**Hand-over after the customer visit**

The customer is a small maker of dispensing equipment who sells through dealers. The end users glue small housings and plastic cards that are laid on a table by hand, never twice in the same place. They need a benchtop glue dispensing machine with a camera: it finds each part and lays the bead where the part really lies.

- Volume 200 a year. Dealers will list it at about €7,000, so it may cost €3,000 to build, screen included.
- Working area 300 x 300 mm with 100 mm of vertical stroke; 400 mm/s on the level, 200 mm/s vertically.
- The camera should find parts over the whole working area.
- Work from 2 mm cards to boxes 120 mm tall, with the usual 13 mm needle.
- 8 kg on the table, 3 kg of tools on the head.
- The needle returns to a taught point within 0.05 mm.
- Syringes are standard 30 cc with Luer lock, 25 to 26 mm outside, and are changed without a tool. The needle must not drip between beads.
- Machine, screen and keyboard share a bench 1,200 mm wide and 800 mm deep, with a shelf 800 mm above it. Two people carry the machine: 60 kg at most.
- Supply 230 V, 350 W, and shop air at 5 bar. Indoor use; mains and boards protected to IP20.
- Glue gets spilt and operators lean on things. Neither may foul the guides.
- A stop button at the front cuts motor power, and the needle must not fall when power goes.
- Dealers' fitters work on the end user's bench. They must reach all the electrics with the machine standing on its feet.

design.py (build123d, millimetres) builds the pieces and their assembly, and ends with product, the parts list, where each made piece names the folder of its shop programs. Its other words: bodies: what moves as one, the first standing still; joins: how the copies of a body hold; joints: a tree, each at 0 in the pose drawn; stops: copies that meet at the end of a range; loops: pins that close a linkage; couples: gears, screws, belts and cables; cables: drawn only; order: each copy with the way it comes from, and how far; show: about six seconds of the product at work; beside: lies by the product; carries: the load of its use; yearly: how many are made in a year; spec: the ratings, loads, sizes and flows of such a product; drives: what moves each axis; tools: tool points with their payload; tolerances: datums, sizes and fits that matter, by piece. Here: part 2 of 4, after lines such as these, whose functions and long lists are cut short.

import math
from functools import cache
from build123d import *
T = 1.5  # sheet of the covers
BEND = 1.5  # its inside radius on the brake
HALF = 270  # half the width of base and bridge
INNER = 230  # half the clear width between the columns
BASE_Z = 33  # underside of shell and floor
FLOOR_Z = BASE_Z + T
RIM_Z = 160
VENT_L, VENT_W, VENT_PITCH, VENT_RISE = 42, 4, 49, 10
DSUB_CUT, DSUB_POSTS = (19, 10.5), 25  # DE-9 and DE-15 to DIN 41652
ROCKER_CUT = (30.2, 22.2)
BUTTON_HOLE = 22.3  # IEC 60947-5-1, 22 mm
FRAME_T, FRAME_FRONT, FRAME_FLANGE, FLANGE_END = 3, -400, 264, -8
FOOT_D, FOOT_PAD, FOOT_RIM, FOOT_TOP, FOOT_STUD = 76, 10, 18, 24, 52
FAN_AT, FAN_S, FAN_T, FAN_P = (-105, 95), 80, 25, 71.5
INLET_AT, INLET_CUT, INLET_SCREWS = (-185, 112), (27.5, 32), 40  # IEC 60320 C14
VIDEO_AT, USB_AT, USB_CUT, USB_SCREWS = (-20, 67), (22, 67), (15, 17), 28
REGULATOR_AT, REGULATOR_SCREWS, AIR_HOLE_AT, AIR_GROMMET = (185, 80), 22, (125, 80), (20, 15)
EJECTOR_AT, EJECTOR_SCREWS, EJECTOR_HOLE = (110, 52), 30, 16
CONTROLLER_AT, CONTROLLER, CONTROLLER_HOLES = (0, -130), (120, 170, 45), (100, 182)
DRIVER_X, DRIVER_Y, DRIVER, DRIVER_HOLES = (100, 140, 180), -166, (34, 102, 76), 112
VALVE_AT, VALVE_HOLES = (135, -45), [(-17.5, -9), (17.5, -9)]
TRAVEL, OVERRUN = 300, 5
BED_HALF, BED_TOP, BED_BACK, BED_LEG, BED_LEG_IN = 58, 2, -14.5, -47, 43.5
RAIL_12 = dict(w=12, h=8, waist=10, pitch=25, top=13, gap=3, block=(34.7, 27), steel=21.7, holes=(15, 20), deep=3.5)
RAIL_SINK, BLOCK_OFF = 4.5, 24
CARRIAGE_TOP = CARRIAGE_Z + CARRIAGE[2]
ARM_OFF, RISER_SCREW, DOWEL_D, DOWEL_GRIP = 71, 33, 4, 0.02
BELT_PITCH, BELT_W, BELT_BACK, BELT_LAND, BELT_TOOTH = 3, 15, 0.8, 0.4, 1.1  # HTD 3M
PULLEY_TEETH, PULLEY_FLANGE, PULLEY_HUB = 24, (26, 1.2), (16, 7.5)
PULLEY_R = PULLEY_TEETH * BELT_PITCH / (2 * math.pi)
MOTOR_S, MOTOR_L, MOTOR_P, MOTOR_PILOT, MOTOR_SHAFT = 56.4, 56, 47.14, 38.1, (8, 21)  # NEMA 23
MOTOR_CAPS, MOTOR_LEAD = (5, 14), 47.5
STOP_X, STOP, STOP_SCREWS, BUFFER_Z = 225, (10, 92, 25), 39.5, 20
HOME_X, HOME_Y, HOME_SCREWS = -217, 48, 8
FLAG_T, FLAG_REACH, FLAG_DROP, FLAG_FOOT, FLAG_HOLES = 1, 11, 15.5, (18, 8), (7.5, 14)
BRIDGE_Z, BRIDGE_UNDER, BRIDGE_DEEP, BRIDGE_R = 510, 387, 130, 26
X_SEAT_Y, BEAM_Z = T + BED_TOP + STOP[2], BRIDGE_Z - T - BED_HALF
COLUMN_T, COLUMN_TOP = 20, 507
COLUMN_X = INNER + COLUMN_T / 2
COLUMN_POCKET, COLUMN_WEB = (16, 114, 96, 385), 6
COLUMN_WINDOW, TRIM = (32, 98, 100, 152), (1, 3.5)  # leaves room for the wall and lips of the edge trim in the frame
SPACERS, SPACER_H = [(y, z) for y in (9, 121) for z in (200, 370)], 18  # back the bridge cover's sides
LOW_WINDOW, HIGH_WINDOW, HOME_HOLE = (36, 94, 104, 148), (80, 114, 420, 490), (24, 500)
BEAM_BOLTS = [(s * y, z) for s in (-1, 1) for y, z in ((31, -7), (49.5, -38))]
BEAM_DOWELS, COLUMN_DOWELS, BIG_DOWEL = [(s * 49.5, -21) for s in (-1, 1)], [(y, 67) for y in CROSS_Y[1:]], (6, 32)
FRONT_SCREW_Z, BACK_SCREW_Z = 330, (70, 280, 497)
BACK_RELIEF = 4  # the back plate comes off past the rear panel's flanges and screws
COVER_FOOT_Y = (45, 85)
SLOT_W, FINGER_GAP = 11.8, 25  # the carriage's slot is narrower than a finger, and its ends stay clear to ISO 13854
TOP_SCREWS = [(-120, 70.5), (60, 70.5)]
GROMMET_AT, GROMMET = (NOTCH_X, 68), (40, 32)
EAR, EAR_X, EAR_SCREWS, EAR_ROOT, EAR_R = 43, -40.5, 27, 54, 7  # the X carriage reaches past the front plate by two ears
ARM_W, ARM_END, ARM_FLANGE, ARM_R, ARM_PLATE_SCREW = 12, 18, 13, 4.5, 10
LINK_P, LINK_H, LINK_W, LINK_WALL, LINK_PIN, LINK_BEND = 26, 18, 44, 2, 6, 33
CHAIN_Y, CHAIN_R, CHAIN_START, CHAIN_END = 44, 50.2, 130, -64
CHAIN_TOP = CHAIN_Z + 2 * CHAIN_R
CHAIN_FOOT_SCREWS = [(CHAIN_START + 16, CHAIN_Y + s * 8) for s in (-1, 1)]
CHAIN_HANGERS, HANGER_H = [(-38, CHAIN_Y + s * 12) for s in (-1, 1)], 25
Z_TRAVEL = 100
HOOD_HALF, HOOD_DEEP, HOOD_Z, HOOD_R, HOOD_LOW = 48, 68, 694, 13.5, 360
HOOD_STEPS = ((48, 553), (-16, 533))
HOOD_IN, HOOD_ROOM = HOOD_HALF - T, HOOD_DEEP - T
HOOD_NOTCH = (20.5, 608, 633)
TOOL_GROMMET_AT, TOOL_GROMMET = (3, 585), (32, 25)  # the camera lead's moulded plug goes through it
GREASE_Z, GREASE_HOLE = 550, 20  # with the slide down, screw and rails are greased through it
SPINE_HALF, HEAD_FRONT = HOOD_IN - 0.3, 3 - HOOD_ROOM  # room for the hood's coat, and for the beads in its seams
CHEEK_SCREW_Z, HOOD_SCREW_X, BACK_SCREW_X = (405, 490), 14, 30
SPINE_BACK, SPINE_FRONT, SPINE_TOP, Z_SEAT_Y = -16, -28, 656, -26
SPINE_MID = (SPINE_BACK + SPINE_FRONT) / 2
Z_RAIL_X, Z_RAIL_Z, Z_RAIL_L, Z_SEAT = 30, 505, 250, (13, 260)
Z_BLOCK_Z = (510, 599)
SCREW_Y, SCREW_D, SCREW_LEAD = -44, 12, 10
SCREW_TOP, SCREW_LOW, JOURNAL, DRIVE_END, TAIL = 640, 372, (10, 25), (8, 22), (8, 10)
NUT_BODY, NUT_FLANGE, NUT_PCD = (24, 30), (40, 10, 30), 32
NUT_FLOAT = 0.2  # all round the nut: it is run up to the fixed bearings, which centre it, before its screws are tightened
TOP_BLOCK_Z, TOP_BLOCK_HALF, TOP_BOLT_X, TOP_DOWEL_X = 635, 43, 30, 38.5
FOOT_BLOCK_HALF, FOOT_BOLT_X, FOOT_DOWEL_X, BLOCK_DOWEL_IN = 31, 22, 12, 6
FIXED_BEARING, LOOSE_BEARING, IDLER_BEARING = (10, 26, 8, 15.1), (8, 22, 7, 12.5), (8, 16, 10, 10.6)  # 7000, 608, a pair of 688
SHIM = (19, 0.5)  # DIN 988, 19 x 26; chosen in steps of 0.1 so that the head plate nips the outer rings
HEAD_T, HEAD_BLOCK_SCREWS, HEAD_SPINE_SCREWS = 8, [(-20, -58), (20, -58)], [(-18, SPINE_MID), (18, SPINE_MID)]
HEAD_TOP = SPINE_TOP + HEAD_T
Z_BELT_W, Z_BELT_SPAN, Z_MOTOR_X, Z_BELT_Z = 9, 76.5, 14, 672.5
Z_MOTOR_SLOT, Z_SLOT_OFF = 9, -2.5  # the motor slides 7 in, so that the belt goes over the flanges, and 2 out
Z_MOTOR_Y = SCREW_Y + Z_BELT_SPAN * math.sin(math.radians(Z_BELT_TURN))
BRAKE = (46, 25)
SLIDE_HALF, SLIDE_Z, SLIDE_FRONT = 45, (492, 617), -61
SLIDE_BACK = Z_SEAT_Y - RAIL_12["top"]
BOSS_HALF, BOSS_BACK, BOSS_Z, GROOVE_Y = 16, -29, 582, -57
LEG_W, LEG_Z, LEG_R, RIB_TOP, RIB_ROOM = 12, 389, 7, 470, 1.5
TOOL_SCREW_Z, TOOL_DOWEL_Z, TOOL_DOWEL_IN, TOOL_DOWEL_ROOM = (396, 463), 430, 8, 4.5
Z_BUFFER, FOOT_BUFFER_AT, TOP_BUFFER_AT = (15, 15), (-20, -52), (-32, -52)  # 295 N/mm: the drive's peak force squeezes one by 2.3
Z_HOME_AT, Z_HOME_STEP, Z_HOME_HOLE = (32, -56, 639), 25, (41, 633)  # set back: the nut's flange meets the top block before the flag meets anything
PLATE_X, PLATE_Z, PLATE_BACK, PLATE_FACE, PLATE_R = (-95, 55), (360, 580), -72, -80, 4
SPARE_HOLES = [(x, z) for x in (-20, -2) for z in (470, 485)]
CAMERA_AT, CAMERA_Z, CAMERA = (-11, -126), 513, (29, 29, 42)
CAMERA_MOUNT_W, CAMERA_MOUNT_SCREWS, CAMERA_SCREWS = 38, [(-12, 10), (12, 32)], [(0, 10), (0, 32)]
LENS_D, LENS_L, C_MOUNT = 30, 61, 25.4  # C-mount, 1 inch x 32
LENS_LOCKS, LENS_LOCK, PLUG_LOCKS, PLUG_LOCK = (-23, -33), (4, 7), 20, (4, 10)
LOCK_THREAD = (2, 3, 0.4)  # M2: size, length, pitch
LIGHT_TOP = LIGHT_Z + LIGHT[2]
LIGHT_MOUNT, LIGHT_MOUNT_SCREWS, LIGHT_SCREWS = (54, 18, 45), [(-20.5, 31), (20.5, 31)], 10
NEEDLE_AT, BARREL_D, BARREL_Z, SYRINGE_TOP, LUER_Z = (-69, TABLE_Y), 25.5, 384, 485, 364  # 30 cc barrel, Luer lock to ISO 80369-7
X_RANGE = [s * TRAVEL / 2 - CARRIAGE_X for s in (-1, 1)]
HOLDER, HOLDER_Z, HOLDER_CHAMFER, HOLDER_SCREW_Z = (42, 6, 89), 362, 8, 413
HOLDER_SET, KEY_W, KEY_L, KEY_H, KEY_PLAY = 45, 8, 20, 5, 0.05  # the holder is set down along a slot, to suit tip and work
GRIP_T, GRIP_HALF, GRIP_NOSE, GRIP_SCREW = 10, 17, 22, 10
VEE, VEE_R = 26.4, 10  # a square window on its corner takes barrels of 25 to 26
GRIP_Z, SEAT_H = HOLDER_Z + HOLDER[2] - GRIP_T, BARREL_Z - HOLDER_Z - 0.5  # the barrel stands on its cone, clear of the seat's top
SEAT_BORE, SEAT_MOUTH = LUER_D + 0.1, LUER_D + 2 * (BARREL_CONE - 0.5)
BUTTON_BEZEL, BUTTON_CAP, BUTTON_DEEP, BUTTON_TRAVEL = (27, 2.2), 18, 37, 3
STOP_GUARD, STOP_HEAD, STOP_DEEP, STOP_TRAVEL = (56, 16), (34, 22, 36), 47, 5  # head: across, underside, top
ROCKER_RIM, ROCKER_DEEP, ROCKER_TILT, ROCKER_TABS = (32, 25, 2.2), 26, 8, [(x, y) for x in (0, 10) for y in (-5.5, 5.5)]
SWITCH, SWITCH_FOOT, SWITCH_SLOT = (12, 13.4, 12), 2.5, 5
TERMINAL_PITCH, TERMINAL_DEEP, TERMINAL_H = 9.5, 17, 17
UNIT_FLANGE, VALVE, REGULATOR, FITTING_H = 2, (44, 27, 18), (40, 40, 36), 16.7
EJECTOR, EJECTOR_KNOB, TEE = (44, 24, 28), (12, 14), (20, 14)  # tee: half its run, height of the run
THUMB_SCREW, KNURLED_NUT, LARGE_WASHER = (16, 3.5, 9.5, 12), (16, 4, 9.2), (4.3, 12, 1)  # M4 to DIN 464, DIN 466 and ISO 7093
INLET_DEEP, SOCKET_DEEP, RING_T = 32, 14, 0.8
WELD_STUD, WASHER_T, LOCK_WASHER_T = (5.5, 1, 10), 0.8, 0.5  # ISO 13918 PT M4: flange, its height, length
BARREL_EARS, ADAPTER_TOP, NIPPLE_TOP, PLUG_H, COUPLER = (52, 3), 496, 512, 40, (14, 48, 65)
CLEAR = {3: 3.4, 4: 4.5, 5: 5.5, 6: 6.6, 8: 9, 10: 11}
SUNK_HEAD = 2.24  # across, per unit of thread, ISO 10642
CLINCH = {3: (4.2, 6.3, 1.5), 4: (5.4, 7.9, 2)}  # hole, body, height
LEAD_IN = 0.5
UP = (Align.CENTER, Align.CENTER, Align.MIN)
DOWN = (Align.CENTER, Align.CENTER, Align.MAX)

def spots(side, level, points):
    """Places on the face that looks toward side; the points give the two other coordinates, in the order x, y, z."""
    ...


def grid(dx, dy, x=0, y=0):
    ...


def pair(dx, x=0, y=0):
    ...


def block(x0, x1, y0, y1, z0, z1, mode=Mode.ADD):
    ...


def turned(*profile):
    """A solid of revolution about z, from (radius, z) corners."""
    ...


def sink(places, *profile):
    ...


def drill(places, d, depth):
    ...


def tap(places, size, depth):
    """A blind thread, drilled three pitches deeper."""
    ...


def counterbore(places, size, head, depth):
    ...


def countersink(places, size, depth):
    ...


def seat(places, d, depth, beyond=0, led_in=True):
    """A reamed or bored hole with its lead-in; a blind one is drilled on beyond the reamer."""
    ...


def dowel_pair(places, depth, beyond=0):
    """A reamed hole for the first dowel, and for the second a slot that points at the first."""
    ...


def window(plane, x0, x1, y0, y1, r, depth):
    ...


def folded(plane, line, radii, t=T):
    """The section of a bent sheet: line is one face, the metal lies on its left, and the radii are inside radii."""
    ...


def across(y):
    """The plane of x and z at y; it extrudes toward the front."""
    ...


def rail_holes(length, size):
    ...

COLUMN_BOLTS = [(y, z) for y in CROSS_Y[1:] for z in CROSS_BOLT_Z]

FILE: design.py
BEAM_BOLT_SPOTS, BEAM_DOWEL_SPOTS = [[(X_SEAT_Y - z, BEAM_Z + y) for y, z in points] for points in (BEAM_BOLTS, BEAM_DOWELS)]
FRONT_SPOTS = grid(2 * STOP_X, 2 * STOP_SCREWS, 0, BEAM_Z) + pair(2 * COLUMN_X, 0, FRONT_SCREW_Z)
BACK_SPOTS = [p for z in BACK_SCREW_Z for p in pair(2 * COLUMN_X, 0, z)]
COVER_FOOT_SPOTS = [p for y in COVER_FOOT_Y for p in pair(2 * COLUMN_X, 0, y)]


def make_right_column():
    """Its inner face lies on x = 0."""
    outside, mid = lambda points: spots("+X", COLUMN_T, points), COLUMN_T / 2
    with BuildPart() as column:
        block(0, COLUMN_T, T, BRIDGE_DEEP - T, FLOOR_Z, COLUMN_TOP)
        window(Plane.YZ.offset(COLUMN_WEB), *COLUMN_POCKET, 12, COLUMN_T)
        window(Plane.YZ, *COLUMN_WINDOW, 7, COLUMN_T)
        window(Plane.YZ, *HIGH_WINDOW, 7, COLUMN_T)
        drill(outside(COLUMN_BOLTS), CLEAR[8], COLUMN_T)
        drill(outside(BEAM_BOLT_SPOTS + [HOME_HOLE]), CLEAR[6], COLUMN_T)
        seat(outside(COLUMN_DOWELS + BEAM_DOWEL_SPOTS), BIG_DOWEL[0] - DOWEL_GRIP, COLUMN_T)
        tap(outside(SPACERS), 4, 9.5)
        tap(spots("-Y", T, [(mid, FRONT_SCREW_Z)]), 4, 8)
        tap(spots("+Y", BRIDGE_DEEP - T, [(mid, z) for z in BACK_SCREW_Z]), 4, 8)
        tap(spots("-Z", FLOOR_Z, [(mid, y) for y in COVER_FOOT_Y]), 4, 8)
    return column.part


def make_left_column():
    with BuildPart() as column:
        mirror(make_right_column(), about=Plane.YZ)
    return column.part


def portal(y, lintel, holes):
    with BuildSketch(across(y)) as outline:
        with Locations((0, BASE_Z)):
            Rectangle(2 * HALF, BRIDGE_Z - BASE_Z, align=(Align.CENTER, Align.MIN))
            fillet(outline.vertices().group_by(Axis.Y)[-1], BRIDGE_R)
            Rectangle(2 * INNER, lintel - BASE_Z, align=(Align.CENTER, Align.MIN), mode=Mode.SUBTRACT)
        with Locations(*holes):
            Circle(CLEAR[4] / 2, mode=Mode.SUBTRACT)
    return outline.sketch


def make_front_plate():
    with BuildPart() as plate:
        extrude(portal(T, BRIDGE_UNDER, FRONT_SPOTS), amount=T)
    return plate.part


def make_back_plate():
    under, tray = BEAM_Z - BED_HALF, INNER - 2
    with BuildPart() as plate:
        extrude(portal(BRIDGE_DEEP, under + 5, BACK_SPOTS), amount=T)
        line = [(X_SEAT_Y - BED_LEG + 0.5, under), (BRIDGE_DEEP, under), (BRIDGE_DEEP, under + 5)]
        extrude(folded(Plane.YZ.offset(-tray), line, [BEND]), amount=2 * tray, dir=(1, 0, 0))
        window(across(BRIDGE_DEEP), -INNER - BACK_RELIEF, INNER + BACK_RELIEF, 0, RIM_Z, 2, T)
    return plate.part


def make_bridge_cover():
    toe, slot = INNER + 2, [EAR_X + end + s * (EAR / 2 + OVERRUN + FINGER_GAP) for s, end in zip((-1, 1), X_RANGE)]
    with BuildPart() as cover:
        line = [(toe, BASE_Z), (HALF, BASE_Z), (HALF, BRIDGE_Z), (-HALF, BRIDGE_Z), (-HALF, BASE_Z), (-toe, BASE_Z)]
        extrude(folded(across(T), line, [BEND, BRIDGE_R - T, BRIDGE_R - T, BEND]), amount=BRIDGE_DEEP - 2 * T, dir=(0, 1, 0))
        window(Plane.XY.offset(BRIDGE_Z - T), *slot, -SLOT_W, T + SLOT_W, 2, T)
        drill(spots("+Z", BRIDGE_Z, TOP_SCREWS + CHAIN_FOOT_SCREWS), CLEAR[3], T)
        drill(spots("+Z", BRIDGE_Z, [GROMMET_AT]), GROMMET[0], T)
        drill(spots("-Z", BASE_Z, COVER_FOOT_SPOTS), CLEAR[4], T)
    return cover.part


ARM_H = X_SEAT_Y - CARRIAGE_TOP - SPINE_BACK


def make_carriage_arm():
    """Its foot stands on an ear of the X carriage; its flange carries the spine, and passes in front of the right column."""
    left, right, under = EAR_X - EAR / 2, EAR_X + EAR / 2, ARM_H - ARM_FLANGE
    with BuildPart() as arm:
        with BuildSketch(across(ARM_W / 2)) as outline:
            Polygon((left, 0), (right, 0), (right, under), (ARM_END, under), (ARM_END, ARM_H), (left, ARM_H), align=None)
            fillet(outline.vertices().sort_by_distance((right, under))[0], ARM_R)
        extrude(amount=ARM_W)
        tap(spots("-Z", 0, pair(EAR_SCREWS, EAR_X)), 5, 13.5)
        drill(spots("+Z", ARM_H, pair(2 * ARM_PLATE_SCREW)), 5, ARM_FLANGE)
        seat(spots("-Z", 0, [(EAR_X, 0)]) + spots("+Z", ARM_H, [(0, 0)]), DOWEL_D - DOWEL_GRIP, 8, beyond=0.5)
    return arm.part


# ---------------------------------------------------------------- Z unit, inside
ARM_Z = (BEAM_Z - ARM_OFF, BEAM_Z + ARM_OFF)
SPINE_SPOTS = [p for z in ARM_Z for p in pair(2 * ARM_PLATE_SCREW, 0, z)]
Z_RAIL_SPOTS = [(s * Z_RAIL_X, Z_RAIL_Z + z) for s in (-1, 1) for z in rail_holes(Z_RAIL_L, RAIL_12)]
Z_BLOCK_SPOTS = [(s * Z_RAIL_X, z) for s in (-1, 1) for z in Z_BLOCK_Z]
SLIDE_SPOTS = [p for x, z in Z_BLOCK_SPOTS for p in grid(*RAIL_12["holes"][::-1], x, z)]
TOP_BOLTS, TOP_DOWELS = [pair(2 * x, 0, (Z_HOME_AT[2] + SPINE_TOP) / 2) for x in (TOP_BOLT_X, TOP_DOWEL_X)]
FOOT_BOLTS, FOOT_DOWELS = [pair(2 * x, 0, (HOOD_LOW + SCREW_LOW) / 2) for x in (FOOT_BOLT_X, FOOT_DOWEL_X)]
HOOD_SPOTS = pair(2 * HOOD_SCREW_X, 0, FOOT_BOLTS[0][1])
CHEEK_SPOTS = [(SPINE_MID, z) for z in CHEEK_SCREW_Z]
HOOD_BACK_SPOTS = pair(2 * BACK_SCREW_X, 0, SPINE_TOP + HEAD_T / 2)
NUT_SPOTS = grid(NUT_PCD * math.sqrt(0.5), NUT_PCD * math.sqrt(0.5), 0, SCREW_Y)
Z_MOTOR_SPOTS = grid(MOTOR_P, MOTOR_P, Z_MOTOR_X, Z_MOTOR_Y)
Z_HOME_SPOTS = [(Z_HOME_AT[0], Z_HOME_AT[1] + s * HOME_SCREWS / 2) for s in (-1, 1)]
Z_FLAG_SPOTS = [(Z_RAIL_X, Z_HOME_AT[1] - FLAG_T / 2 + y) for y in FLAG_HOLES]
LEG_IN, LEG_X = SLIDE_HALF - LEG_W, SLIDE_HALF - LEG_W / 2
TOOL_SPOTS, TOOL_DOWELS = [p for z in TOOL_SCREW_Z for p in pair(2 * LEG_X, 0, z)], pair(2 * LEG_X, 0, TOOL_DOWEL_Z)


def make_z_spine():
    front, thick = lambda points: spots("-Y", SPINE_FRONT, points), SPINE_BACK - SPINE_FRONT
    shoulder = Z_RAIL_X - RAIL_12["w"] / 2
    with BuildPart() as spine:
        block(-SPINE_HALF, SPINE_HALF, SPINE_FRONT, SPINE_BACK, HOOD_LOW, SPINE_TOP)
        for s in (-1, 1):
            window(across(Z_SEAT_Y), s * shoulder, s * (shoulder + Z_SEAT[0]), Z_RAIL_Z - Z_SEAT[1] / 2, Z_RAIL_Z + Z_SEAT[1] / 2, 4.5, thick)
        drill(spots("-Y", Z_SEAT_Y, Z_RAIL_SPOTS), 3, SPINE_BACK - Z_SEAT_Y)
        countersink(front(SPINE_SPOTS), 5, thick)
        seat(front([(0, z) for z in ARM_Z]), DOWEL_D, thick)
        dowel_pair(front(TOP_DOWELS), thick)
        dowel_pair(front(FOOT_DOWELS), thick)
        drill(front(TOP_BOLTS + FOOT_BOLTS + [Z_HOME_HOLE]), CLEAR[5], thick)
        tap(spots("+Z", SPINE_TOP, HEAD_SPINE_SCREWS), 4, 9.5)
        tap(spots("+X", SPINE_HALF, CHEEK_SPOTS) + spots("-X", -SPINE_HALF, CHEEK_SPOTS), 3, 5.5)
    return spine.part


def make_top_block():
    with BuildPart() as top:
        block(-TOP_BLOCK_HALF, TOP_BLOCK_HALF, HEAD_FRONT, SPINE_FRONT, TOP_BLOCK_Z, SPINE_TOP)
        block(Z_HOME_STEP, TOP_BLOCK_HALF, HEAD_FRONT, SPINE_FRONT, TOP_BLOCK_Z, Z_HOME_AT[2], Mode.SUBTRACT)
        seat(spots("+Z", SPINE_TOP, [(0, SCREW_Y)]), FIXED_BEARING[1], 2 * FIXED_BEARING[2] + SHIM[1])
        drill(spots("+Z", SPINE_TOP, [(0, SCREW_Y)]), 21, SPINE_TOP - TOP_BLOCK_Z)
        tap(spots("+Z", SPINE_TOP, HEAD_BLOCK_SCREWS), 4, 9.5)
        tap(spots("+Y", SPINE_FRONT, TOP_BOLTS), 5, 10)
        seat(spots("+Y", SPINE_FRONT, TOP_DOWELS), DOWEL_D - DOWEL_GRIP, BLOCK_DOWEL_IN, beyond=0.5)
        tap(spots("-Z", TOP_BLOCK_Z, [TOP_BUFFER_AT]), 4, 9.5)
        tap(spots("-Z", Z_HOME_AT[2], Z_HOME_SPOTS), 3, 7)
    return top.part


def make_foot_block():
    with BuildPart() as foot:
        block(-FOOT_BLOCK_HALF, FOOT_BLOCK_HALF, -HOOD_ROOM, SPINE_FRONT, HOOD_LOW, SCREW_LOW)
        seat(spots("+Z", SCREW_LOW, [(0, SCREW_Y)]), LOOSE_BEARING[1], LOOSE_BEARING[2] + 1)
        drill(spots("+Z", SCREW_LOW, [(0, SCREW_Y)]), 17, SCREW_LOW - HOOD_LOW)
        drill(spots("+Z", SCREW_LOW, [FOOT_BUFFER_AT]), 4, SCREW_LOW - HOOD_LOW)
        tap(spots("+Y", SPINE_FRONT, FOOT_BOLTS), 5, 10)
        seat(spots("+Y", SPINE_FRONT, FOOT_DOWELS), DOWEL_D - DOWEL_GRIP, BLOCK_DOWEL_IN, beyond=0.5)
        tap(spots("-Y", -HOOD_ROOM, HOOD_SPOTS), 3, 5.5)
    return foot.part


def make_head_plate():
    """Caps the fixed bearings and carries the Z motor, in slots that tension its belt."""
    top = lambda points: spots("+Z", HEAD_TOP, points)
    with BuildPart() as plate:
        block(-HOOD_IN + 0.5, HOOD_IN - 0.5, HEAD_FRONT, HOOD_ROOM, SPINE_TOP, HEAD_TOP)
        drill(top([(0, SCREW_Y)]), 21, HEAD_T)
        drill(top(HEAD_BLOCK_SCREWS + HEAD_SPINE_SCREWS), CLEAR[4], HEAD_T)
        drill(top(CHAIN_HANGERS), 3, HEAD_T)
        with BuildSketch(Plane.XY.offset(SPINE_TOP)):
            with Locations((Z_MOTOR_X, Z_MOTOR_Y + Z_SLOT_OFF)):
                SlotCenterToCenter(Z_MOTOR_SLOT, MOTOR_PILOT + 0.3, rotation=90)
            with Locations(*[(x, y + Z_SLOT_OFF) for x, y in Z_MOTOR_SPOTS]):
                SlotCenterToCenter(Z_MOTOR_SLOT, CLEAR[4], rotation=90)
        extrude(amount=HEAD_T, mode=Mode.SUBTRACT)
        tap(spots("+Y", HOOD_ROOM, HOOD_BACK_SPOTS), 3, 5.5)
    return plate.part


def make_z_slide():
    """Two legs reach down past the foot block, and their ribs carry the tool plate."""
    low, high = SLIDE_Z
    with BuildPart() as slide:
        block(-SLIDE_HALF, SLIDE_HALF, SLIDE_FRONT, SLIDE_BACK, LEG_Z, high)
        block(-SLIDE_HALF, SLIDE_HALF, PLATE_BACK, SLIDE_FRONT, LEG_Z, RIB_TOP)
        window(across(SLIDE_BACK), -LEG_IN, LEG_IN, LEG_Z - 2 * LEG_R, low, LEG_R, SLIDE_BACK - PLATE_BACK)
        block(-BOSS_HALF, BOSS_HALF, SLIDE_BACK, BOSS_BACK, BOSS_Z, high)
        window(across(SLIDE_BACK), -BOSS_HALF, BOSS_HALF, low - 10, BOSS_Z, 3.5, SLIDE_BACK - GROOVE_Y)
        drill(spots("-Y", SLIDE_FRONT, SLIDE_SPOTS), CLEAR[3], SLIDE_BACK - SLIDE_FRONT)
        tap(spots("-Y", PLATE_BACK, TOOL_SPOTS), 5, 10)
        seat(spots("-Y", PLATE_BACK, TOOL_DOWELS), DOWEL_D - DOWEL_GRIP, TOOL_DOWEL_IN, beyond=0.5)
        seat(spots("+Z", high, [(0, SCREW_Y)]), NUT_BODY[0] + 2 * NUT_FLOAT, high - BOSS_Z)
        tap(spots("+Z", high, NUT_SPOTS), 4, 12)
        tap(spots("+Z", high, Z_FLAG_SPOTS), 3, 6)
    return slide.part


def make_hood():
    """The slide's ribs run in its lower corners, which the tool plate covers over the whole stroke."""
    with BuildPart() as hood:
        line = [(HOOD_DEEP, HOOD_Z), (-HOOD_DEEP, HOOD_Z), (-HOOD_DEEP, HOOD_LOW)]
        extrude(folded(Plane.YZ.offset(-HOOD_IN), line, [HOOD_R - T]), amount=2 * HOOD_IN, dir=(1, 0, 0))
        for s in (-1, 1):
            window(across(-HOOD_ROOM), s * (LEG_IN - RIB_ROOM), s * 2 * HOOD_IN, 0, PLATE_Z[1] - Z_TRAVEL, 1, T)
        drill(spots("-Y", -HOOD_DEEP, [(0, GREASE_Z)]), GREASE_HOLE, T)
        drill(spots("-Y", -HOOD_DEEP, HOOD_SPOTS), CLEAR[3], T)
    return hood.part


def cheek(x):
    (y1, z1), (y2, z2) = HOOD_STEPS
    with BuildSketch(Plane.YZ.offset(x)) as outline:
        Polygon((-HOOD_DEEP, HOOD_LOW), (y2, HOOD_LOW), (y2, z2), (y1, z2), (y1, z1), (HOOD_DEEP, z1), (HOOD_DEEP, HOOD_Z), (-HOOD_DEEP, HOOD_Z), align=None)
        fillet(outline.vertices().sort_by_distance((-HOOD_DEEP, HOOD_Z))[0], HOOD_R)
        with Locations(*CHEEK_SPOTS):
            Circle(CLEAR[3] / 2, mode=Mode.SUBTRACT)
    return outline.sketch


def make_left_cheek():
    y, low, high = HOOD_NOTCH
    with BuildPart() as side:
        extrude(cheek(-HOOD_HALF), amount=T)
        window(Plane.YZ.offset(-HOOD_HALF), y, 2 * HOOD_DEEP, low, high, 2, T)
    return side.part


def make_right_cheek():
    with BuildPart() as side:
        extrude(cheek(HOOD_IN), amount=T)
        drill(spots("+X", HOOD_HALF, [TOOL_GROMMET_AT]), TOOL_GROMMET[0], T)
    return side.part


def make_hood_back():  # its foot closes the housing from below and butts against the spine
    y, z, half = SPINE_BACK + 0.5, HOOD_STEPS[0][1], HOOD_IN - 0.5
    with BuildPart() as back:
        line = [(y, z), (HOOD_DEEP, z), (HOOD_DEEP, HOOD_Z - T - 0.5)]
        extrude(folded(Plane.YZ.offset(-half), line, [BEND]), amount=2 * half, dir=(1, 0, 0))
        drill(spots("+Y", HOOD_DEEP, HOOD_BACK_SPOTS), CLEAR[3], T)
        with BuildSketch(across(HOOD_DEEP)):
            with Locations((0, z + 55)):
                with GridLocations(VENT_RISE, 1, 6, 1):
                    SlotOverall(60, VENT_W, rotation=90)
        extrude(amount=T, mode=Mode.SUBTRACT)
    return back.part


# ---------------------------------------------------------------- tool plate and its holders
CAMERA_BACK = CAMERA_AT[1] + CAMERA[1] / 2
CAMERA_MOUNT_SPOTS = [(CAMERA_AT[0] + x, CAMERA_Z + z) for x, z in CAMERA_MOUNT_SCREWS]
CAMERA_SPOTS = [(CAMERA_AT[0] + x, CAMERA_Z + z) for x, z in CAMERA_SCREWS]
LIGHT_MOUNT_SPOTS = [(CAMERA_AT[0] + x, LIGHT_TOP + z) for x, z in LIGHT_MOUNT_SCREWS]
LIGHT_SPOTS = pair(2 * LIGHT_SCREWS, CAMERA_AT[0], PLATE_FACE - LIGHT_MOUNT[1] / 2)
HOLDER_FACE = PLATE_FACE - HOLDER[1]
HOLDER_SPOTS = [(NEEDLE_AT[0], HOLDER_SCREW_Z)]
KEY_SLOT = (HOLDER_SCREW_Z - HOLDER_SET - KEY_W / 2, HOLDER_SCREW_Z + KEY_L + KEY_W / 2)
GRIP_SPOTS = [p for z in (HOLDER_Z, GRIP_Z) for p in pair(2 * GRIP_SCREW, NEEDLE_AT[0], z + GRIP_T / 2)]
GRIP_BACK = HOLDER_FACE - NEEDLE_AT[1]
VEE_Y = (BARREL_D - VEE) / math.sqrt(2)


def make_tool_plate():
    thick = PLATE_BACK - PLATE_FACE
    with BuildPart() as plate:
        with BuildSketch(across(PLATE_BACK)):
            with Locations((PLATE_X[0], PLATE_Z[0])):
                RectangleRounded(PLATE_X[1] - PLATE_X[0], PLATE_Z[1] - PLATE_Z[0], PLATE_R, align=(Align.MIN, Align.MIN))
        extrude(amount=thick)
        countersink(spots("-Y", PLATE_FACE, TOOL_SPOTS), 5, thick)
        drill(spots("-Y", PLATE_FACE, SPARE_HOLES + LIGHT_MOUNT_SPOTS), 4, thick)
        countersink(spots("+Y", PLATE_BACK, CAMERA_MOUNT_SPOTS), 4, thick)
        dowel_pair(spots("+Y", PLATE_BACK, TOOL_DOWELS), TOOL_DOWEL_ROOM, beyond=0.5)
        with BuildSketch(across(PLATE_BACK)):
            with Locations((NEEDLE_AT[0], sum(KEY_SLOT) / 2)):
                SlotOverall(KEY_SLOT[1] - KEY_SLOT[0], KEY_W, rotation=90)
        extrude(amount=thick, mode=Mode.SUBTRACT)
    return plate.part


def make_camera_mount():
    deep = PLATE_FACE - CAMERA_BACK
    with BuildPart() as mount:
        Box(CAMERA_MOUNT_W, deep, CAMERA[2], align=(Align.CENTER, Align.MAX, Align.MIN))
        tap(spots("+Y", 0, CAMERA_MOUNT_SCREWS), 4, 10)
        counterbore(spots("+Y", 0, CAMERA_SCREWS), 3, deep - 16.5, deep)
    return mount.part


def make_light_mount():
    w, deep, h = LIGHT_MOUNT
    with BuildPart() as mount:
        Box(*LIGHT_MOUNT, align=(Align.CENTER, Align.MAX, Align.MIN))
        counterbore(spots("-Y", -deep, LIGHT_MOUNT_SCREWS), 4, 5, deep)
        counterbore(spots("+Z", h, pair(2 * LIGHT_SCREWS, 0, -deep / 2)), 3, h - 26, h)
    return mount.part


def make_syringe_holder():
    """The key on its back runs in the tool plate's slot. Its screw is tight in it, as a stud for the knurled nut behind the plate."""
    w, thick, h = HOLDER
    local = lambda points: [(x - NEEDLE_AT[0], z - HOLDER_Z) for x, z in points]
    with BuildPart() as holder:
        with BuildSketch(Plane.XZ) as outline:
            Rectangle(w, h, align=(Align.CENTER, Align.MIN))
            chamfer(outline.vertices().group_by(Axis.Y)[0], HOLDER_CHAMFER / 2)
        extrude(amount=thick)
        with BuildSketch(Plane.XZ):
            with Locations((0, HOLDER_SCREW_Z + KEY_L / 2 - HOLDER_Z)):
                SlotCenterToCenter(KEY_L, KEY_W - KEY_PLAY, rotation=90)
        extrude(amount=-KEY_H)
        sink(spots("-Y", -thick, local(HOLDER_SPOTS)), (2 * SUNK_HEAD, 0), (2, 2 - 2 * SUNK_HEAD), (2, -thick - KEY_H), (0, -thick - KEY_H))
        countersink(spots("+Y", 0, local(GRIP_SPOTS)), 3, thick)
    return holder.part


def make_syringe_clamp():
    """The thumb screw presses the barrel into the rear corner of the window."""
    with BuildPart() as clamp:
        with BuildSketch() as outline:
            Polygon((GRIP_HALF, GRIP_BACK), (-GRIP_HALF, GRIP_BACK), (-GRIP_HALF, -8), (-5, -GRIP_NOSE), (5, -GRIP_NOSE), (GRIP_HALF, -8), align=None)
            fillet(outline.vertices().group_by(Axis.Y)[1], 10)
            with Locations((0, VEE_Y)):
                RectangleRounded(VEE, VEE, VEE_R, rotation=45, mode=Mode.SUBTRACT)
        extrude(amount=GRIP_T)
        drill(spots("-Y", -GRIP_NOSE, [(0, GRIP_T / 2)]), 4, GRIP_NOSE)
        tap(spots("+Y", GRIP_BACK, pair(2 * GRIP_SCREW, 0, GRIP_T / 2)), 3, 7)
    return clamp.part


def make_syringe_seat():
    with BuildPart() as cup:
        with BuildSketch():
            Circle(GRIP_HALF - 3)
            Rectangle(2 * GRIP_HALF - 6, GRIP_BACK, align=(Align.CENTER, Align.MIN))
        extrude(amount=SEAT_H)
        sink(spots("+Z", SEAT_H, [(0, 0)]), (SEAT_MOUTH / 2, 0), (SEAT_BORE / 2, (SEAT_BORE - SEAT_MOUTH) / 2), (SEAT_BORE / 2, -SEAT_H), (0, -SEAT_H))
        tap(spots("+Y", GRIP_BACK, pair(2 * GRIP_SCREW, 0, GRIP_T / 2)), 3, 7)
    return cup.part


# ---------------------------------------------------------------- bought: fasteners and bearings
CAP, BUTTON, SUNK, GRUB = "ISO4762", "ISO7380", "ISO10642", "ISO4026"
CAP_HEAD = {3: 5.5, 4: 7, 5: 8.5, 6: 10, 8: 13}
KEY = {3: 2, 4: 2.5, 5: 3, 6: 4, 8: 5}
NUT = {3: (5.5, 2.4), 4: (7, 3.2), 10: (16, 8.4)}


def rod(d, z0, z1, mode=Mode.ADD):
    with Locations((0, 0, (z0 + z1) / 2)):
        Cylinder(d / 2, abs(z1 - z0), mode=mode)


def hexagon(across_flats, z0, z1, mode=Mode.ADD):
    with BuildSketch(Plane.XY.offset(z0)) as outline:
        RegularPolygon(across_flats / 2, 6, major_radius=False)
    extrude(outline.sketch, amount=z1 - z0, mode=mode)


def slab(w, h, r, z0, z1, mode=Mode.ADD, at=(0, 0)):
    with BuildSketch(Plane.XY.offset(z0)) as outline:
        with Locations(at):
            RectangleRounded(w, h, r)
    extrude(outline.sketch, amount=z1 - z0, mode=mode)


@cache
def make_screw(standard, d, length):
    top = {CAP: d, BUTTON: 0.55 * d}.get(standard, 0)
    with BuildPart() as screw:
        rod(d, -length, 0)
        if standard == CAP:
            rod(CAP_HEAD[d], 0, top)
        elif standard == SUNK:
            Cone(d / 2, SUNK_HEAD * d / 2, 0.62 * d, align=DOWN)
        elif standard == BUTTON:
            with BuildSketch(Plane.XZ):
                with BuildLine():
                    Polyline((0.4 * d, top), (0, top), (0, 0), (0.95 * d, 0), (0.95 * d, 0.1 * d))
                    RadiusArc((0.4 * d, top), (0.95 * d, 0.1 * d), 1.1 * d)
                make_face()
            revolve(axis=Axis.Z)
        hexagon(KEY[d + (standard == CAP and d < 6)] if standard != GRUB else d / 2, top - 0.35 * d, top, Mode.SUBTRACT)
    return screw.part


@cache
def make_nut(d):
    with BuildPart() as nut:
        hexagon(NUT[d][0], 0, NUT[d][1])
        rod(d, 0, NUT[d][1], Mode.SUBTRACT)
    return nut.part


def make_ring(bore, outside, z0, z1):
    with BuildPart() as ring:
        rod(outside, z0, z1)
        rod(bore, z0, z1, Mode.SUBTRACT)
    return ring.part


def make_inner_ring(size):
    return make_ring(size[0], size[3], 0, size[2])


def make_outer_ring(size):
    return make_ring(size[3] + 0.1, size[1], 0, size[2])


def make_pin(d, length, lead_in=0.1):
    with BuildPart() as pin:
        rod(d, 0, length)
        if lead_in:
            chamfer(pin.edges().filter_by(GeomType.CIRCLE), lead_in * d)
    return pin.part


def make_clinch_nut(d):
    hole, body, h = CLINCH[d]
    with BuildPart() as nut:
        rod(body, 0, h)
        rod(hole, -0.9, 0)
        rod(d, -0.9, h, Mode.SUBTRACT)
    return nut.part


def make_weld_stud():
    flange, h, length = WELD_STUD
    with BuildPart() as stud:
        rod(flange, 0, h)
        rod(4, h, length)
    return stud.part


def make_edge_trim():
    """Lines the frame's window, where the leads turn up into a column."""
    (y0, y1, z0, z1), (wall, lip) = LOW_WINDOW, TRIM
    with BuildPart() as trim:
        for grow, low, high, mode in ((lip, -wall, 0, Mode.ADD), (0, 0, FRAME_T, Mode.ADD), (lip, FRAME_T, FRAME_T + wall, Mode.ADD), (-wall, -wall, FRAME_T + wall, Mode.SUBTRACT)):
            slab(y1 - y0 + 2 * grow, z1 - z0 + 2 * grow, 7 + grow, low, high, mode)
    return trim.part


def make_hex_standoff(d, length):
    with BuildPart() as standoff:
        hexagon(NUT[d][0], 0, length)
        rod(d, -2 * d, 0)
        rod(d, length - 2.5 * d, length, Mode.SUBTRACT)
    return standoff.part


def make_lock_nut():
    with BuildPart() as nut:
        rod(15, 0, HEAD_T)
        rod(JOURNAL[0], 0, HEAD_T, Mode.SUBTRACT)
        with Locations((0, 0, HEAD_T)):
            with PolarLocations(7.5, 4):
                Box(3, 3, 6, mode=Mode.SUBTRACT)
    return nut.part


def make_thumb_screw():
    d, disc, h, length = THUMB_SCREW
    with BuildPart() as screw:
        rod(d, h - disc, h)
        chamfer(screw.edges().filter_by(GeomType.CIRCLE), 0.4)
        with Locations((0, 0, h - disc)):
            with PolarLocations(d / 2, 46):
                Box(0.6, 0.6, disc, (0, 0, 45), UP, Mode.SUBTRACT)
        rod(d / 2, 0, h - disc)
        rod(4, -length, 0)
        chamfer(screw.edges().sort_by(Axis.Z)[0], 0.4)
    return screw.part


def make_knurled_nut():  # its knurl is left out
    d, disc, h = KNURLED_NUT
    with BuildPart() as nut:
        rod(d / 2, 0, h - disc)
        rod(d, h - disc, h)
        rod(4, 0, h, Mode.SUBTRACT)
    return nut.part


def make_buffer(d, length):
    with BuildPart() as buffer:
        rod(d, 0, length)
        fillet(buffer.edges().sort_by(Axis.Z)[-1], 1)
        rod(4, -8, 0)
    return buffer.part


def make_grommet(hole, bore=0):
    with BuildPart() as grommet:
        rod(hole + 5, -T - 2, 2)
        fillet(grommet.edges().filter_by(GeomType.CIRCLE), 1)
        rod(hole + 5, -T, 0, Mode.SUBTRACT)
        rod(hole, -T, 0)
        if bore:
            rod(bore, -T - 2, 2, Mode.SUBTRACT)
    return grommet.part


def make_foot_pad():
    with BuildPart() as pad:
        rod(FOOT_D, 0, FOOT_PAD)
        fillet(pad.edges().sort_by(Axis.Z)[0], 2)
    return pad.part


def make_foot_cup():
    with BuildPart() as cup:
        add(turned((0, FOOT_PAD), (FOOT_D / 2, FOOT_PAD), (FOOT_D / 2, FOOT_RIM), (12, FOOT_TOP), (0, FOOT_TOP)))
        fillet(cup.edges().filter_by(GeomType.CIRCLE).sort_by(Axis.Z)[1], 4)
        rod(10, FOOT_TOP, FOOT_STUD)
    return cup.part


# ---------------------------------------------------------------- bought: guides and drives
def rail_bar(size, length, play=0):
    w, waist, h = size["w"] / 2 + play, size["waist"] / 2 + play, size["h"]
    half = [(w, -play), (w, 0.45 * h), (waist, 0.58 * h), (waist, 0.68 * h), (w, 0.8 * h), (w, h + play)]
    with BuildPart() as bar:
        with BuildSketch(Plane.YZ):
            Polygon(*half, *[(-y, z) for y, z in reversed(half)], align=None)
        extrude(amount=length / 2, both=True)
    return bar.part


def make_rail(size, length):
    with BuildPart() as rail:
        add(rail_bar(size, length))
        with Locations(*[(x, 0, size["h"]) for x in rail_holes(length, size)]):
            CounterBoreHole(1.75, 3, RAIL_SINK)
    return rail.part


def make_ball_block(size):
    (length, w), steel = size["block"], size["steel"]
    with BuildPart() as runner:
        block(-steel / 2, steel / 2, -w / 2, w / 2, size["gap"], size["top"])
        block(-length / 2, length / 2, 0.5 - w / 2, w / 2 - 0.5, size["gap"], size["top"] - 0.5)
        add(rail_bar(size, length, 0.15), mode=Mode.SUBTRACT)
        drill(spots("+Z", size["top"], grid(*size["holes"])), 3, size["deep"])
    return runner.part

def make_motor(brake=False):
    front, rear = MOTOR_CAPS
    with BuildPart() as motor:
        Box(MOTOR_S, MOTOR_S, MOTOR_L, align=DOWN)
        chamfer(motor.edges().filter_by(Axis.Z), 4)
        with BuildSketch(Plane.XY.offset(-front)):
            with PolarLocations(MOTOR_P / math.sqrt(2) + 5, 4, 45):
                SlotCenterToCenter(10, 9.6)
        extrude(amount=-MOTOR_L, mode=Mode.SUBTRACT)
        drill(spots("+Z", 0, grid(MOTOR_P, MOTOR_P)), 5.1, front)
        rod(MOTOR_PILOT, 0, 1.6)
        if brake:
            rod(BRAKE[0], -MOTOR_L - BRAKE[1], -MOTOR_L)
            rod(BRAKE[0] - 7.6, -MOTOR_L - 9.2, -MOTOR_L - 2.8, Mode.SUBTRACT)
        rod(MOTOR_SHAFT[0] + 0.2, -MOTOR_L - 3 * brake + 1 - brake, 1.6, Mode.SUBTRACT)
        rod(MOTOR_PILOT - 3, rear - MOTOR_L, -front - 4, Mode.SUBTRACT)
    return motor.part


def make_rotor(brake=False):
    d, length = MOTOR_SHAFT
    with BuildPart() as rotor:
        rod(d, -MOTOR_L - 3 if brake else 2 - MOTOR_L, length)
        chamfer(rotor.edges().sort_by(Axis.Z)[-1], LEAD_IN)
        block(d / 2 - 0.5, d, -d, d, 3, length, Mode.SUBTRACT)
        rod(MOTOR_PILOT - 3.6, MOTOR_CAPS[1] - MOTOR_L + 0.2, -MOTOR_CAPS[0] - 4.2)
        if brake:
            rod(BRAKE[0] - 8, -MOTOR_L - 9, -MOTOR_L - 3)
    return rotor.part


def toothed_rim(width):
    """A flanged HTD 3M wheel about the belt's middle plane."""
    tip, half = PULLEY_R - BELT_LAND, width / 2 + 0.65
    with BuildPart() as rim:
        with BuildSketch():
            Circle(tip)
            with PolarLocations(tip, PULLEY_TEETH, 180 / PULLEY_TEETH):
                SlotOverall(2.6, 2.1, mode=Mode.SUBTRACT)
        extrude(amount=half, both=True)
        for s in (-1, 1):
            rod(PULLEY_FLANGE[0], s * half, s * (half + PULLEY_FLANGE[1]))
    return rim.part


def hub_middle(width):
    return -(width / 2 + 0.65 + PULLEY_FLANGE[1] + PULLEY_HUB[1] / 2)


def make_pulley(width):
    z, (hub, length) = hub_middle(width), PULLEY_HUB
    with BuildPart() as pulley:
        add(toothed_rim(width))
        rod(hub, z - length / 2, z + length / 2)
        rod(MOTOR_SHAFT[0], 2 * z, width, Mode.SUBTRACT)
        drill(spots("+X", hub / 2, [(0, z)]) + spots("+Y", hub / 2, [(0, z)]), 4, hub / 2)
    return pulley.part


def make_idler():
    with BuildPart() as idler:
        add(toothed_rim(BELT_W))
        rod(IDLER_BEARING[1], -IDLER_BEARING[2] / 2, BELT_W, Mode.SUBTRACT)
        rod(IDLER_BEARING[1] - 1.6, -BELT_W, 0, Mode.SUBTRACT)
    return idler.part


def on_belt(span, s, h):
    """The point that lies s along the loop, clockwise from the top of the first wheel, and h outside the pitch line."""
    lap = span + math.pi * PULLEY_R
    side, s = (1, s) if s < lap else (-1, s - lap)
    turn = max(s - span, 0) / PULLEY_R
    return side * (min(s, span) - span / 2 + (PULLEY_R + h) * math.sin(turn)), side * (PULLEY_R + h) * math.cos(turn)


def make_belt(span, width):
    teeth, tip = round(2 * span / BELT_PITCH) + PULLEY_TEETH, -BELT_LAND - BELT_TOOTH
    tooth = [(-0.95, -BELT_LAND), (-0.4, tip), (0.4, tip), (0.95, -BELT_LAND)]
    with BuildPart() as belt:
        with BuildSketch():
            SlotCenterToCenter(span, 2 * (PULLEY_R + BELT_BACK))
            Polygon(*[on_belt(span, (k + 0.5) * BELT_PITCH + u, h) for k in range(teeth) for u, h in tooth][::-1], align=None, mode=Mode.SUBTRACT)
        extrude(amount=width / 2, both=True)
    return belt.part


def make_ball_screw():
    end = SCREW_TOP + JOURNAL[1]
    with BuildPart() as screw:
        rod(TAIL[0], SCREW_LOW - TAIL[1], SCREW_LOW)
        rod(DRIVE_END[0], end, end + DRIVE_END[1])
        rod(JOURNAL[0], SCREW_TOP, end)
        rod(SCREW_D, SCREW_LOW, SCREW_TOP)
        ends = screw.edges().filter_by(GeomType.CIRCLE).sort_by(Axis.Z)
        chamfer([ends[0], ends[-1]], LEAD_IN)
        block(DRIVE_END[0] / 2 - 0.5, SCREW_D, -SCREW_D, SCREW_D, end + 10, end + DRIVE_END[1], Mode.SUBTRACT)
    return screw.part


def make_ball_nut():
    d, thick, flats = NUT_FLANGE
    with BuildPart() as nut:
        rod(d, 0, thick)
        block(-d, d, -flats / 2, flats / 2, 0, thick, Mode.INTERSECT)
        rod(NUT_BODY[0], -NUT_BODY[1], 0)
        rod(SCREW_D + 0.1, -NUT_BODY[1], thick, Mode.SUBTRACT)
        counterbore(spots("+Z", thick, [(x, y - SCREW_Y) for x, y in NUT_SPOTS]), 4, 4.5, thick)
    return nut.part


def make_home_switch():
    """Its two screws lie on x = 0, and the slot runs along x."""
    length, w, h = SWITCH
    with BuildPart() as switch:
        block(-length / 4, 0.75 * length, -w / 2, w / 2, 0, SWITCH_FOOT)
        for s in (-1, 1):
            block(length / 4, 0.75 * length, s * SWITCH_SLOT / 2, s * w / 2, 0, h)
        drill(spots("+Z", SWITCH_FOOT, [(0, s * HOME_SCREWS / 2) for s in (-1, 1)]), 3.2, SWITCH_FOOT)
    return switch.part


def link_plates(y, pivot, far, r):
    """A pair of side plates, round about one pin and cut back from the next."""
    with BuildSketch(across(y), across(LINK_WALL - y)) as plates:
        with Locations((pivot, 0)):
            Circle(r)
        with Locations(((pivot + far) / 2, 0)):
            Rectangle(abs(far - pivot), 2 * r)
        with Locations((pivot + math.copysign(LINK_P, far - pivot), 0)):
            Circle(LINK_H / 2 + 0.2, mode=Mode.SUBTRACT)
    extrude(plates.sketch, amount=LINK_WALL)


def link_pins(x):
    inner = LINK_W / 2 - LINK_WALL
    with Locations(*spots("+Y", -inner, [(x, 0)]), *spots("+Y", inner, [(x, 0)])):
        Cylinder(LINK_PIN / 2, 2 * LINK_WALL - 0.4)


LINK_INNER = LINK_W / 2 - LINK_WALL - 0.1


def make_chain_link():
    with BuildPart() as link:
        link_plates(LINK_W / 2, 0, LINK_P - 3.5, LINK_H / 2)
        link_plates(LINK_INNER, LINK_P, 3.5, LINK_H / 2)
        with Locations((LINK_P / 2, 0, 0)):
            Box(7, LINK_W, LINK_H)
            Box(7, 2 * (LINK_INNER - LINK_WALL), LINK_H - 2 * LINK_WALL, mode=Mode.SUBTRACT)
        drill(spots("+Y", LINK_W / 2, [(0, 0)]), LINK_PIN + 0.1, LINK_W)
        link_pins(LINK_P)
    return link.part


def make_chain_foot():
    with BuildPart() as foot:
        link_plates(LINK_INNER, 0, 13, LINK_H / 2)
        link_pins(0)
        block(9.5, 24, -LINK_INNER, LINK_INNER, -LINK_H / 2, LINK_WALL - LINK_H / 2)
        drill(spots("+Z", LINK_WALL - LINK_H / 2, [(x - CHAIN_START, y - CHAIN_Y) for x, y in CHAIN_FOOT_SCREWS]), CLEAR[3], LINK_WALL)
    return foot.part


HANGER_Z = SPINE_TOP - HANGER_H


def make_chain_head():
    top, reach = HANGER_Z - CHAIN_TOP, CHAIN_HANGERS[0][0] - CHAIN_END
    with BuildPart() as head:
        for s in (-1, 1):
            with BuildSketch(across(s * (LINK_W - LINK_WALL) / 2)):
                Circle(6)
                Polygon((0, -6), (reach + 5, 0), (reach + 5, top), (reach - 8, top), (reach - 14, 6), (0, 6), align=None)
                Circle(LINK_PIN / 2 + 0.05, mode=Mode.SUBTRACT)
            extrude(amount=LINK_WALL / 2, both=True)
        block(reach - 8, reach + 5, -LINK_W / 2, LINK_W / 2, top - LINK_WALL, top)
        drill(spots("+Z", top, [(reach, y - CHAIN_Y) for _, y in CHAIN_HANGERS]), CLEAR[3], LINK_WALL)
    return head.part


# ---------------------------------------------------------------- bought: controls and electrics
def make_button_body():
    with BuildPart() as body:
        rod(BUTTON_BEZEL[0], 0, BUTTON_BEZEL[1])
        chamfer(body.edges().sort_by(Axis.Z)[-1], 1)
        rod(22, -16, 0)
        rod(19, 7 - BUTTON_DEEP, -16)
        with Locations(*[(x, 0, -BUTTON_DEEP) for x in (-2.5, 0, 2.5)]):
            Box(0.8, 2.8, 7, align=UP)
        rod(BUTTON_CAP + 0.2, -3 - BUTTON_TRAVEL, BUTTON_BEZEL[1], Mode.SUBTRACT)
    return body.part


def make_button_cap():
    with BuildPart() as cap:
        rod(BUTTON_CAP, -3, BUTTON_BEZEL[1] + 0.8)
        fillet(cap.edges().sort_by(Axis.Z)[-1], 0.8)
    return cap.part


def make_button_nut():
    with BuildPart() as nut:
        hexagon(25, -3, 0)
        rod(22, -3, 0, Mode.SUBTRACT)
    return nut.part


def make_stop_guard():
    d, h = STOP_GUARD
    with BuildPart() as guard:
        Cone(d / 2, d / 2 - 3, h, align=UP)
        fillet(guard.edges().sort_by(Axis.Z)[-1], 3)
        rod(d - 14, T, h, Mode.SUBTRACT)
        rod(BUTTON_HOLE, 0, T, Mode.SUBTRACT)
    return guard.part


def make_stop_body():
    with BuildPart() as body:
        rod(29.5, T, STOP_HEAD[1] - STOP_TRAVEL)
        rod(22, -20, T)
        rod(16.2, 2, STOP_HEAD[1], Mode.SUBTRACT)
    return body.part


def make_stop_head():
    d, low, top = STOP_HEAD
    with BuildPart() as head:
        rod(d, low, top)
        fillet(head.edges().sort_by(Axis.Z)[-1], 6)
        rod(16, 2 + STOP_TRAVEL, low)
    return head.part


def make_stop_contacts():
    with BuildPart() as contacts:
        slab(38, 20, 2, -STOP_DEEP, -20)
        slab(30, 28, 2, -20, -12)
        rod(22, -20, -12, Mode.SUBTRACT)
    return contacts.part


def make_rocker_housing():
    (w, h), deep = ROCKER_CUT, ROCKER_DEEP - 9
    with BuildPart() as housing:
        slab(*ROCKER_RIM[:2], 1, 0, ROCKER_RIM[2])
        Box(w - 0.3, h - 0.3, deep, align=DOWN)
        with BuildSketch(Plane.XZ):  # snap wedges
            Polygon((w / 2 - 0.2, -T), (w / 2 + 0.5, -T), (w / 2 + 0.5, -3), (w / 2 - 0.2, -11), align=None)
            mirror(about=Plane.YZ)
        extrude(amount=5, both=True)
        block(1.15 - w / 2, w / 2 - 1.15, 0.85 - h / 2, h / 2 - 0.85, -6, ROCKER_RIM[2], Mode.SUBTRACT)
        drill(spots("+Y", h / 2 - 0.4, [(0, ROCKER_RIM[2] / 2)]), 1.3, h - 0.8)
        with Locations(*[(x, y, -ROCKER_DEEP) for x, y in ROCKER_TABS]):
            Box(0.8, 6.3, 9, align=UP)
    return housing.part


def make_rocker():
    r, rise = ROCKER_CUT[0] / 2 - 1.3, ROCKER_CUT[0] / 2 * math.tan(math.radians(ROCKER_TILT))
    with BuildPart() as rocker:
        with BuildSketch(Plane.XZ):
            Circle(r)
            Polygon((0, 1.4), (-r, 1.4 + rise), (-r, -2), (r, -2), (r, 1.4 + rise), align=None, mode=Mode.INTERSECT)
        extrude(amount=ROCKER_CUT[1] / 2 - 1, both=True)
        Cylinder(0.6, ROCKER_CUT[1] - 0.9, rotation=(90, 0, 0))
    return rocker.part


def make_dsub():
    """Its flange lies behind the panel."""
    with BuildPart() as socket:
        slab(30.8, 12.5, 1, -T - 3, -T)
        slab(19, 10.5, 2, -SOCKET_DEEP, -T)
        with BuildSketch(Plane.XY.offset(-T)) as shell:
            Trapezoid(17.4, 8, 80, rotation=180)
            fillet(shell.vertices(), 2.5)
        extrude(amount=6)
        drill(spots("+Z", 6 - T, [(2.77 * (k - 2 + row / 2), 1.42 - 2.84 * row) for row in (0, 1) for k in range(5 - row)]), 1.1, 4)
        drill(spots("+Z", -T, pair(DSUB_POSTS)), 3, 3)
    return socket.part


def make_jack_post():
    with BuildPart() as post:
        hexagon(4.75, 0, 4.8)
        rod(3, -5, 0)
        rod(2.8, 1, 4.8, Mode.SUBTRACT)
    return post.part


def make_usb_socket():
    with BuildPart() as socket:
        slab(USB_SCREWS + 8, USB_CUT[1] + 2, 4, -T - 6, -T)
        slab(USB_CUT[0] + 2, USB_CUT[1], 2, -SOCKET_DEEP - 8, -T)
        for y in (-4.2, 4.2):
            slab(12.6, 5.2, 0.5, -T - 9, -T, Mode.SUBTRACT, (0, y))
        drill(spots("+Z", -T, pair(USB_SCREWS)), 3, 6)
    return socket.part


def make_inlet():
    with BuildPart() as inlet:
        slab(31, 36, 2, 0, 3)
        slab(INLET_SCREWS + 10, 10, 4.9, 0, 3)
        slab(INLET_CUT[0] - 0.4, INLET_CUT[1] - 0.4, 2, 8 - INLET_DEEP, 0)
        slab(24, 16.5, 2, -14, 3, Mode.SUBTRACT, (0, 5))
        with Locations((-7, 3, -INLET_DEEP), (7, 3, -INLET_DEEP), (0, 7, -INLET_DEEP)):
            Box(2, 4, INLET_DEEP - 1, align=UP)
        countersink(spots("+Z", 3, pair(INLET_SCREWS)), 3, 3)
    return inlet.part


def make_fan_frame():
    with BuildPart() as frame:
        slab(FAN_S, FAN_S, 3.5, 0, 4)
        slab(FAN_S, FAN_S, 3.5, FAN_T - 4, FAN_T)
        rod(FAN_S - 0.4, 0, FAN_T)
        rod(FAN_S - 3.6, 0, FAN_T, Mode.SUBTRACT)
        rod(35, 0, 3)
        rod(3, 3, 15)
        with PolarLocations(FAN_S / 4 + 7, 4):
            Box(FAN_S / 2 - 15, 4, 3, align=UP)
        drill(spots("+Z", FAN_T, grid(FAN_P, FAN_P)), 4.3, FAN_T)
    return frame.part


def make_fan_rotor():
    with BuildPart() as rotor:
        with Locations((0, 0, 14)):
            with PolarLocations(27, 7):
                Box(22, 22, 1.2, rotation=(50, 0, 0))
        rod(FAN_S - 6, 0, FAN_T, Mode.INTERSECT)
        rod(35, 3.4, FAN_T - 0.5)
        rod(3.1, 0, 15.2, Mode.SUBTRACT)
    return rotor.part


def make_supply(size, holes, thread, terminals):
    """The terminals lie at its -y end."""
    length, w, h = size
    row, across_row = TERMINAL_DEEP / 2 - length / 2, terminals * TERMINAL_PITCH
    with BuildPart() as supply:
        Box(w, length, 6, align=UP)
        block(-w / 2, w / 2, TERMINAL_DEEP - length / 2, length / 2, 0, h)
        block(-across_row / 2, across_row / 2, -length / 2, TERMINAL_DEEP - length / 2, 0, TERMINAL_H)
        with Locations((0, row, TERMINAL_H)):
            with GridLocations(TERMINAL_PITCH, 1, terminals + 1, 1):
                Box(1.5, TERMINAL_DEEP, 8, align=UP)
            with GridLocations(TERMINAL_PITCH, 1, terminals, 1):
                Cylinder(3.3, 2.5, align=UP)
        with Locations((0, TERMINAL_DEEP / 2, h)):
            with GridLocations(9, 1, 7, 1):
                Box(4, length / 2, 2, mode=Mode.SUBTRACT)
        drill(spots("-Z", 0, grid(*holes[::-1])), thread, thread + 1)
    return supply.part


def make_driver():
    w, length, h = DRIVER
    with BuildPart() as driver:
        Box(w, length, h - 10, align=UP)
        Box(w, DRIVER_HOLES + 8, UNIT_FLANGE, align=UP)
        for y in (-32, 15):
            block(-5, 5, y - 25 + 10 * (y < 0), y + 25 - 10 * (y < 0), h - 10, h)
        with Locations((-w / 2, 0, h / 2 - 2)):
            with GridLocations(1, 10, 1, 9):
                Box(16, 6, h - 12, mode=Mode.SUBTRACT)
        drill(spots("+Z", UNIT_FLANGE, [(0, s * DRIVER_HOLES / 2) for s in (-1, 1)]), CLEAR[3], UNIT_FLANGE)
    return driver.part


def make_controller():
    w, length, h = CONTROLLER
    with BuildPart() as controller:
        Box(w, length, h, align=UP)
        fillet(controller.edges().filter_by(Axis.Y).group_by(Axis.Z)[-1], 3)
        Box(w, CONTROLLER_HOLES[1] + 10, UNIT_FLANGE, align=UP)
        with Locations((0, 0, h)):
            with GridLocations(8, 1, 13, 1):
                Box(5, length, 12, mode=Mode.SUBTRACT)
        drill(spots("+Z", UNIT_FLANGE, grid(*CONTROLLER_HOLES)), CLEAR[3], UNIT_FLANGE)
    return controller.part


def make_ring_terminal():
    with BuildPart() as terminal:
        rod(8, 0, RING_T)
        block(3, 9, -2, 2, 0, RING_T)
        with Locations((13, 0, 2.2)):
            Cylinder(2.2, 10, rotation=(0, 90, 0))
        rod(4.3, 0, RING_T, Mode.SUBTRACT)
    return terminal.part


# ---------------------------------------------------------------- bought: air and tools
G_EIGHTH = 9.728  # G1/8 to ISO 228
VALVE_PORTS = spots("+Y", VALVE[1] / 2, [(8, VALVE[2] / 2), (-8, VALVE[2] / 2)]) + spots("-Y", -VALVE[1] / 2, [(0, VALVE[2] / 2)])  # supply, exhaust, outlet
REGULATOR_PORTS = spots("-X", -REGULATOR[0] / 2, [(0, REGULATOR[2] / 2)]) + spots("+X", REGULATOR[0] / 2, [(0, REGULATOR[2] / 2)])
EJECTOR_PORTS = [*[spots(side, s * EJECTOR[0] / 2, [(0, REGULATOR[2] / 2)])[0] for s, side in ((-1, "-X"), (1, "+X"))], *spots("-Z", 0, [(0, 0)])]  # supply, exhaust, vacuum


def make_valve():
    length, w, h = VALVE
    with BuildPart() as valve:
        Box(*VALVE, align=UP)
        block(-length / 2 - 38, length / 2 + 5, 0.5 - w / 2, w / 2 - 0.5, 0.3, h - 0.3)
        block(-length / 2 - 37, -length / 2 - 13, -w / 2 - 25, 0, 1, h - 1)
        drill(spots("+Z", h, VALVE_HOLES), 3.3, h)
        drill(VALVE_PORTS, G_EIGHTH, 8)
    return valve.part


def make_regulator():
    w, h, deep = REGULATOR
    with BuildPart() as regulator:
        slab(w, h, 3, 0, deep)
        with Locations(*spots("+Y", h / 2, [(0, deep / 2)])):
            Cylinder(14, 36, align=UP)
        rod(36, deep, deep + 16)
        drill(REGULATOR_PORTS, G_EIGHTH, 8)
        drill(spots("-Z", 0, pair(REGULATOR_SCREWS)), 4, 8)
    return regulator.part


def make_ejector():
    """Its knob sets the suck-back."""
    with BuildPart() as ejector:
        slab(*EJECTOR[:2], 2, 0, EJECTOR[2])
        rod(EJECTOR_KNOB[0], EJECTOR[2], EJECTOR[2] + EJECTOR_KNOB[1])
        drill(EJECTOR_PORTS, G_EIGHTH, 8)
        drill(spots("-Z", 0, pair(EJECTOR_SCREWS)), 4, 8)
    return ejector.part


def make_tee():
    reach, h = TEE
    with BuildPart() as tee:
        hexagon(13, 0, 5)
        rod(G_EIGHTH, -6, h)
        with Locations((0, 0, h)):
            Cylinder(6, 2 * reach, rotation=(0, 90, 0))
            Cylinder(1.5, 2 * reach, rotation=(0, 90, 0), mode=Mode.SUBTRACT)
        drill(spots("-X", -reach, [(0, h)]) + spots("+X", reach, [(0, h)]), 6, 15)
        rod(3, -6, h, Mode.SUBTRACT)
    return tee.part


def make_fitting(tube):
    with BuildPart() as fitting:
        hexagon(13, 0, 5)
        rod(G_EIGHTH, -6, 0)
        rod(tube + 6, 5, FITTING_H)
        rod(tube, 1.7, FITTING_H, Mode.SUBTRACT)
        rod(3, -6, 1.7, Mode.SUBTRACT)
    return fitting.part


def make_silencer():
    with BuildPart() as silencer:
        hexagon(12, 0, 4)
        rod(G_EIGHTH, -6, 0)
        rod(9, 4, 7)
    return silencer.part


def make_camera():
    w, deep, h = CAMERA
    with BuildPart() as camera:
        slab(w, deep, 2, 0, h)
        rod(C_MOUNT, 0, 6, Mode.SUBTRACT)
        drill(spots("+Y", deep / 2, CAMERA_SCREWS), 3, 4)
    return camera.part


def make_camera_plug():
    with BuildPart() as plug:
        slab(24, 10, 3, 0, 16)
        with BuildSketch(Plane.XY.offset(16)):
            RectangleRounded(16, 10, 3)
        with BuildSketch(Plane.XY.offset(PLUG_H)):
            RectangleRounded(7, 7, 3)
        loft()
        drill(PLUG_LOCK_SPOTS, *LOCK_THREAD[:2])
    return plug.part


def make_lock_screw(d, length):
    """It stands by its length out of the lens or the camera's plug."""
    with BuildPart() as screw:
        rod(LOCK_THREAD[0], -LOCK_THREAD[1], length / 2)
        rod(d, length / 2, length)
        chamfer(screw.edges().sort_by(Axis.Z)[-1], 0.3)
    return screw.part


LENS_RING = (-11.5, -9)
LENS_LOCK_SPOTS, PLUG_LOCK_SPOTS = spots("-X", -LENS_D / 2, [(0, z) for z in LENS_LOCKS]), spots("+Z", 16, pair(PLUG_LOCKS))


def make_lens():
    with BuildPart() as lens:
        rod(LENS_D, -LENS_L, 0)
        for z0, z1 in (LENS_RING, (-26, -25), (-44, -43)):
            add(make_ring(LENS_D - 2, LENS_D, z0, z1), mode=Mode.SUBTRACT)
        drill(LENS_LOCK_SPOTS, *LOCK_THREAD[:2])
        rod(C_MOUNT, 0, 4)
        rod(LENS_D - 5, -LENS_L, 3 - LENS_L, Mode.SUBTRACT)
    return lens.part
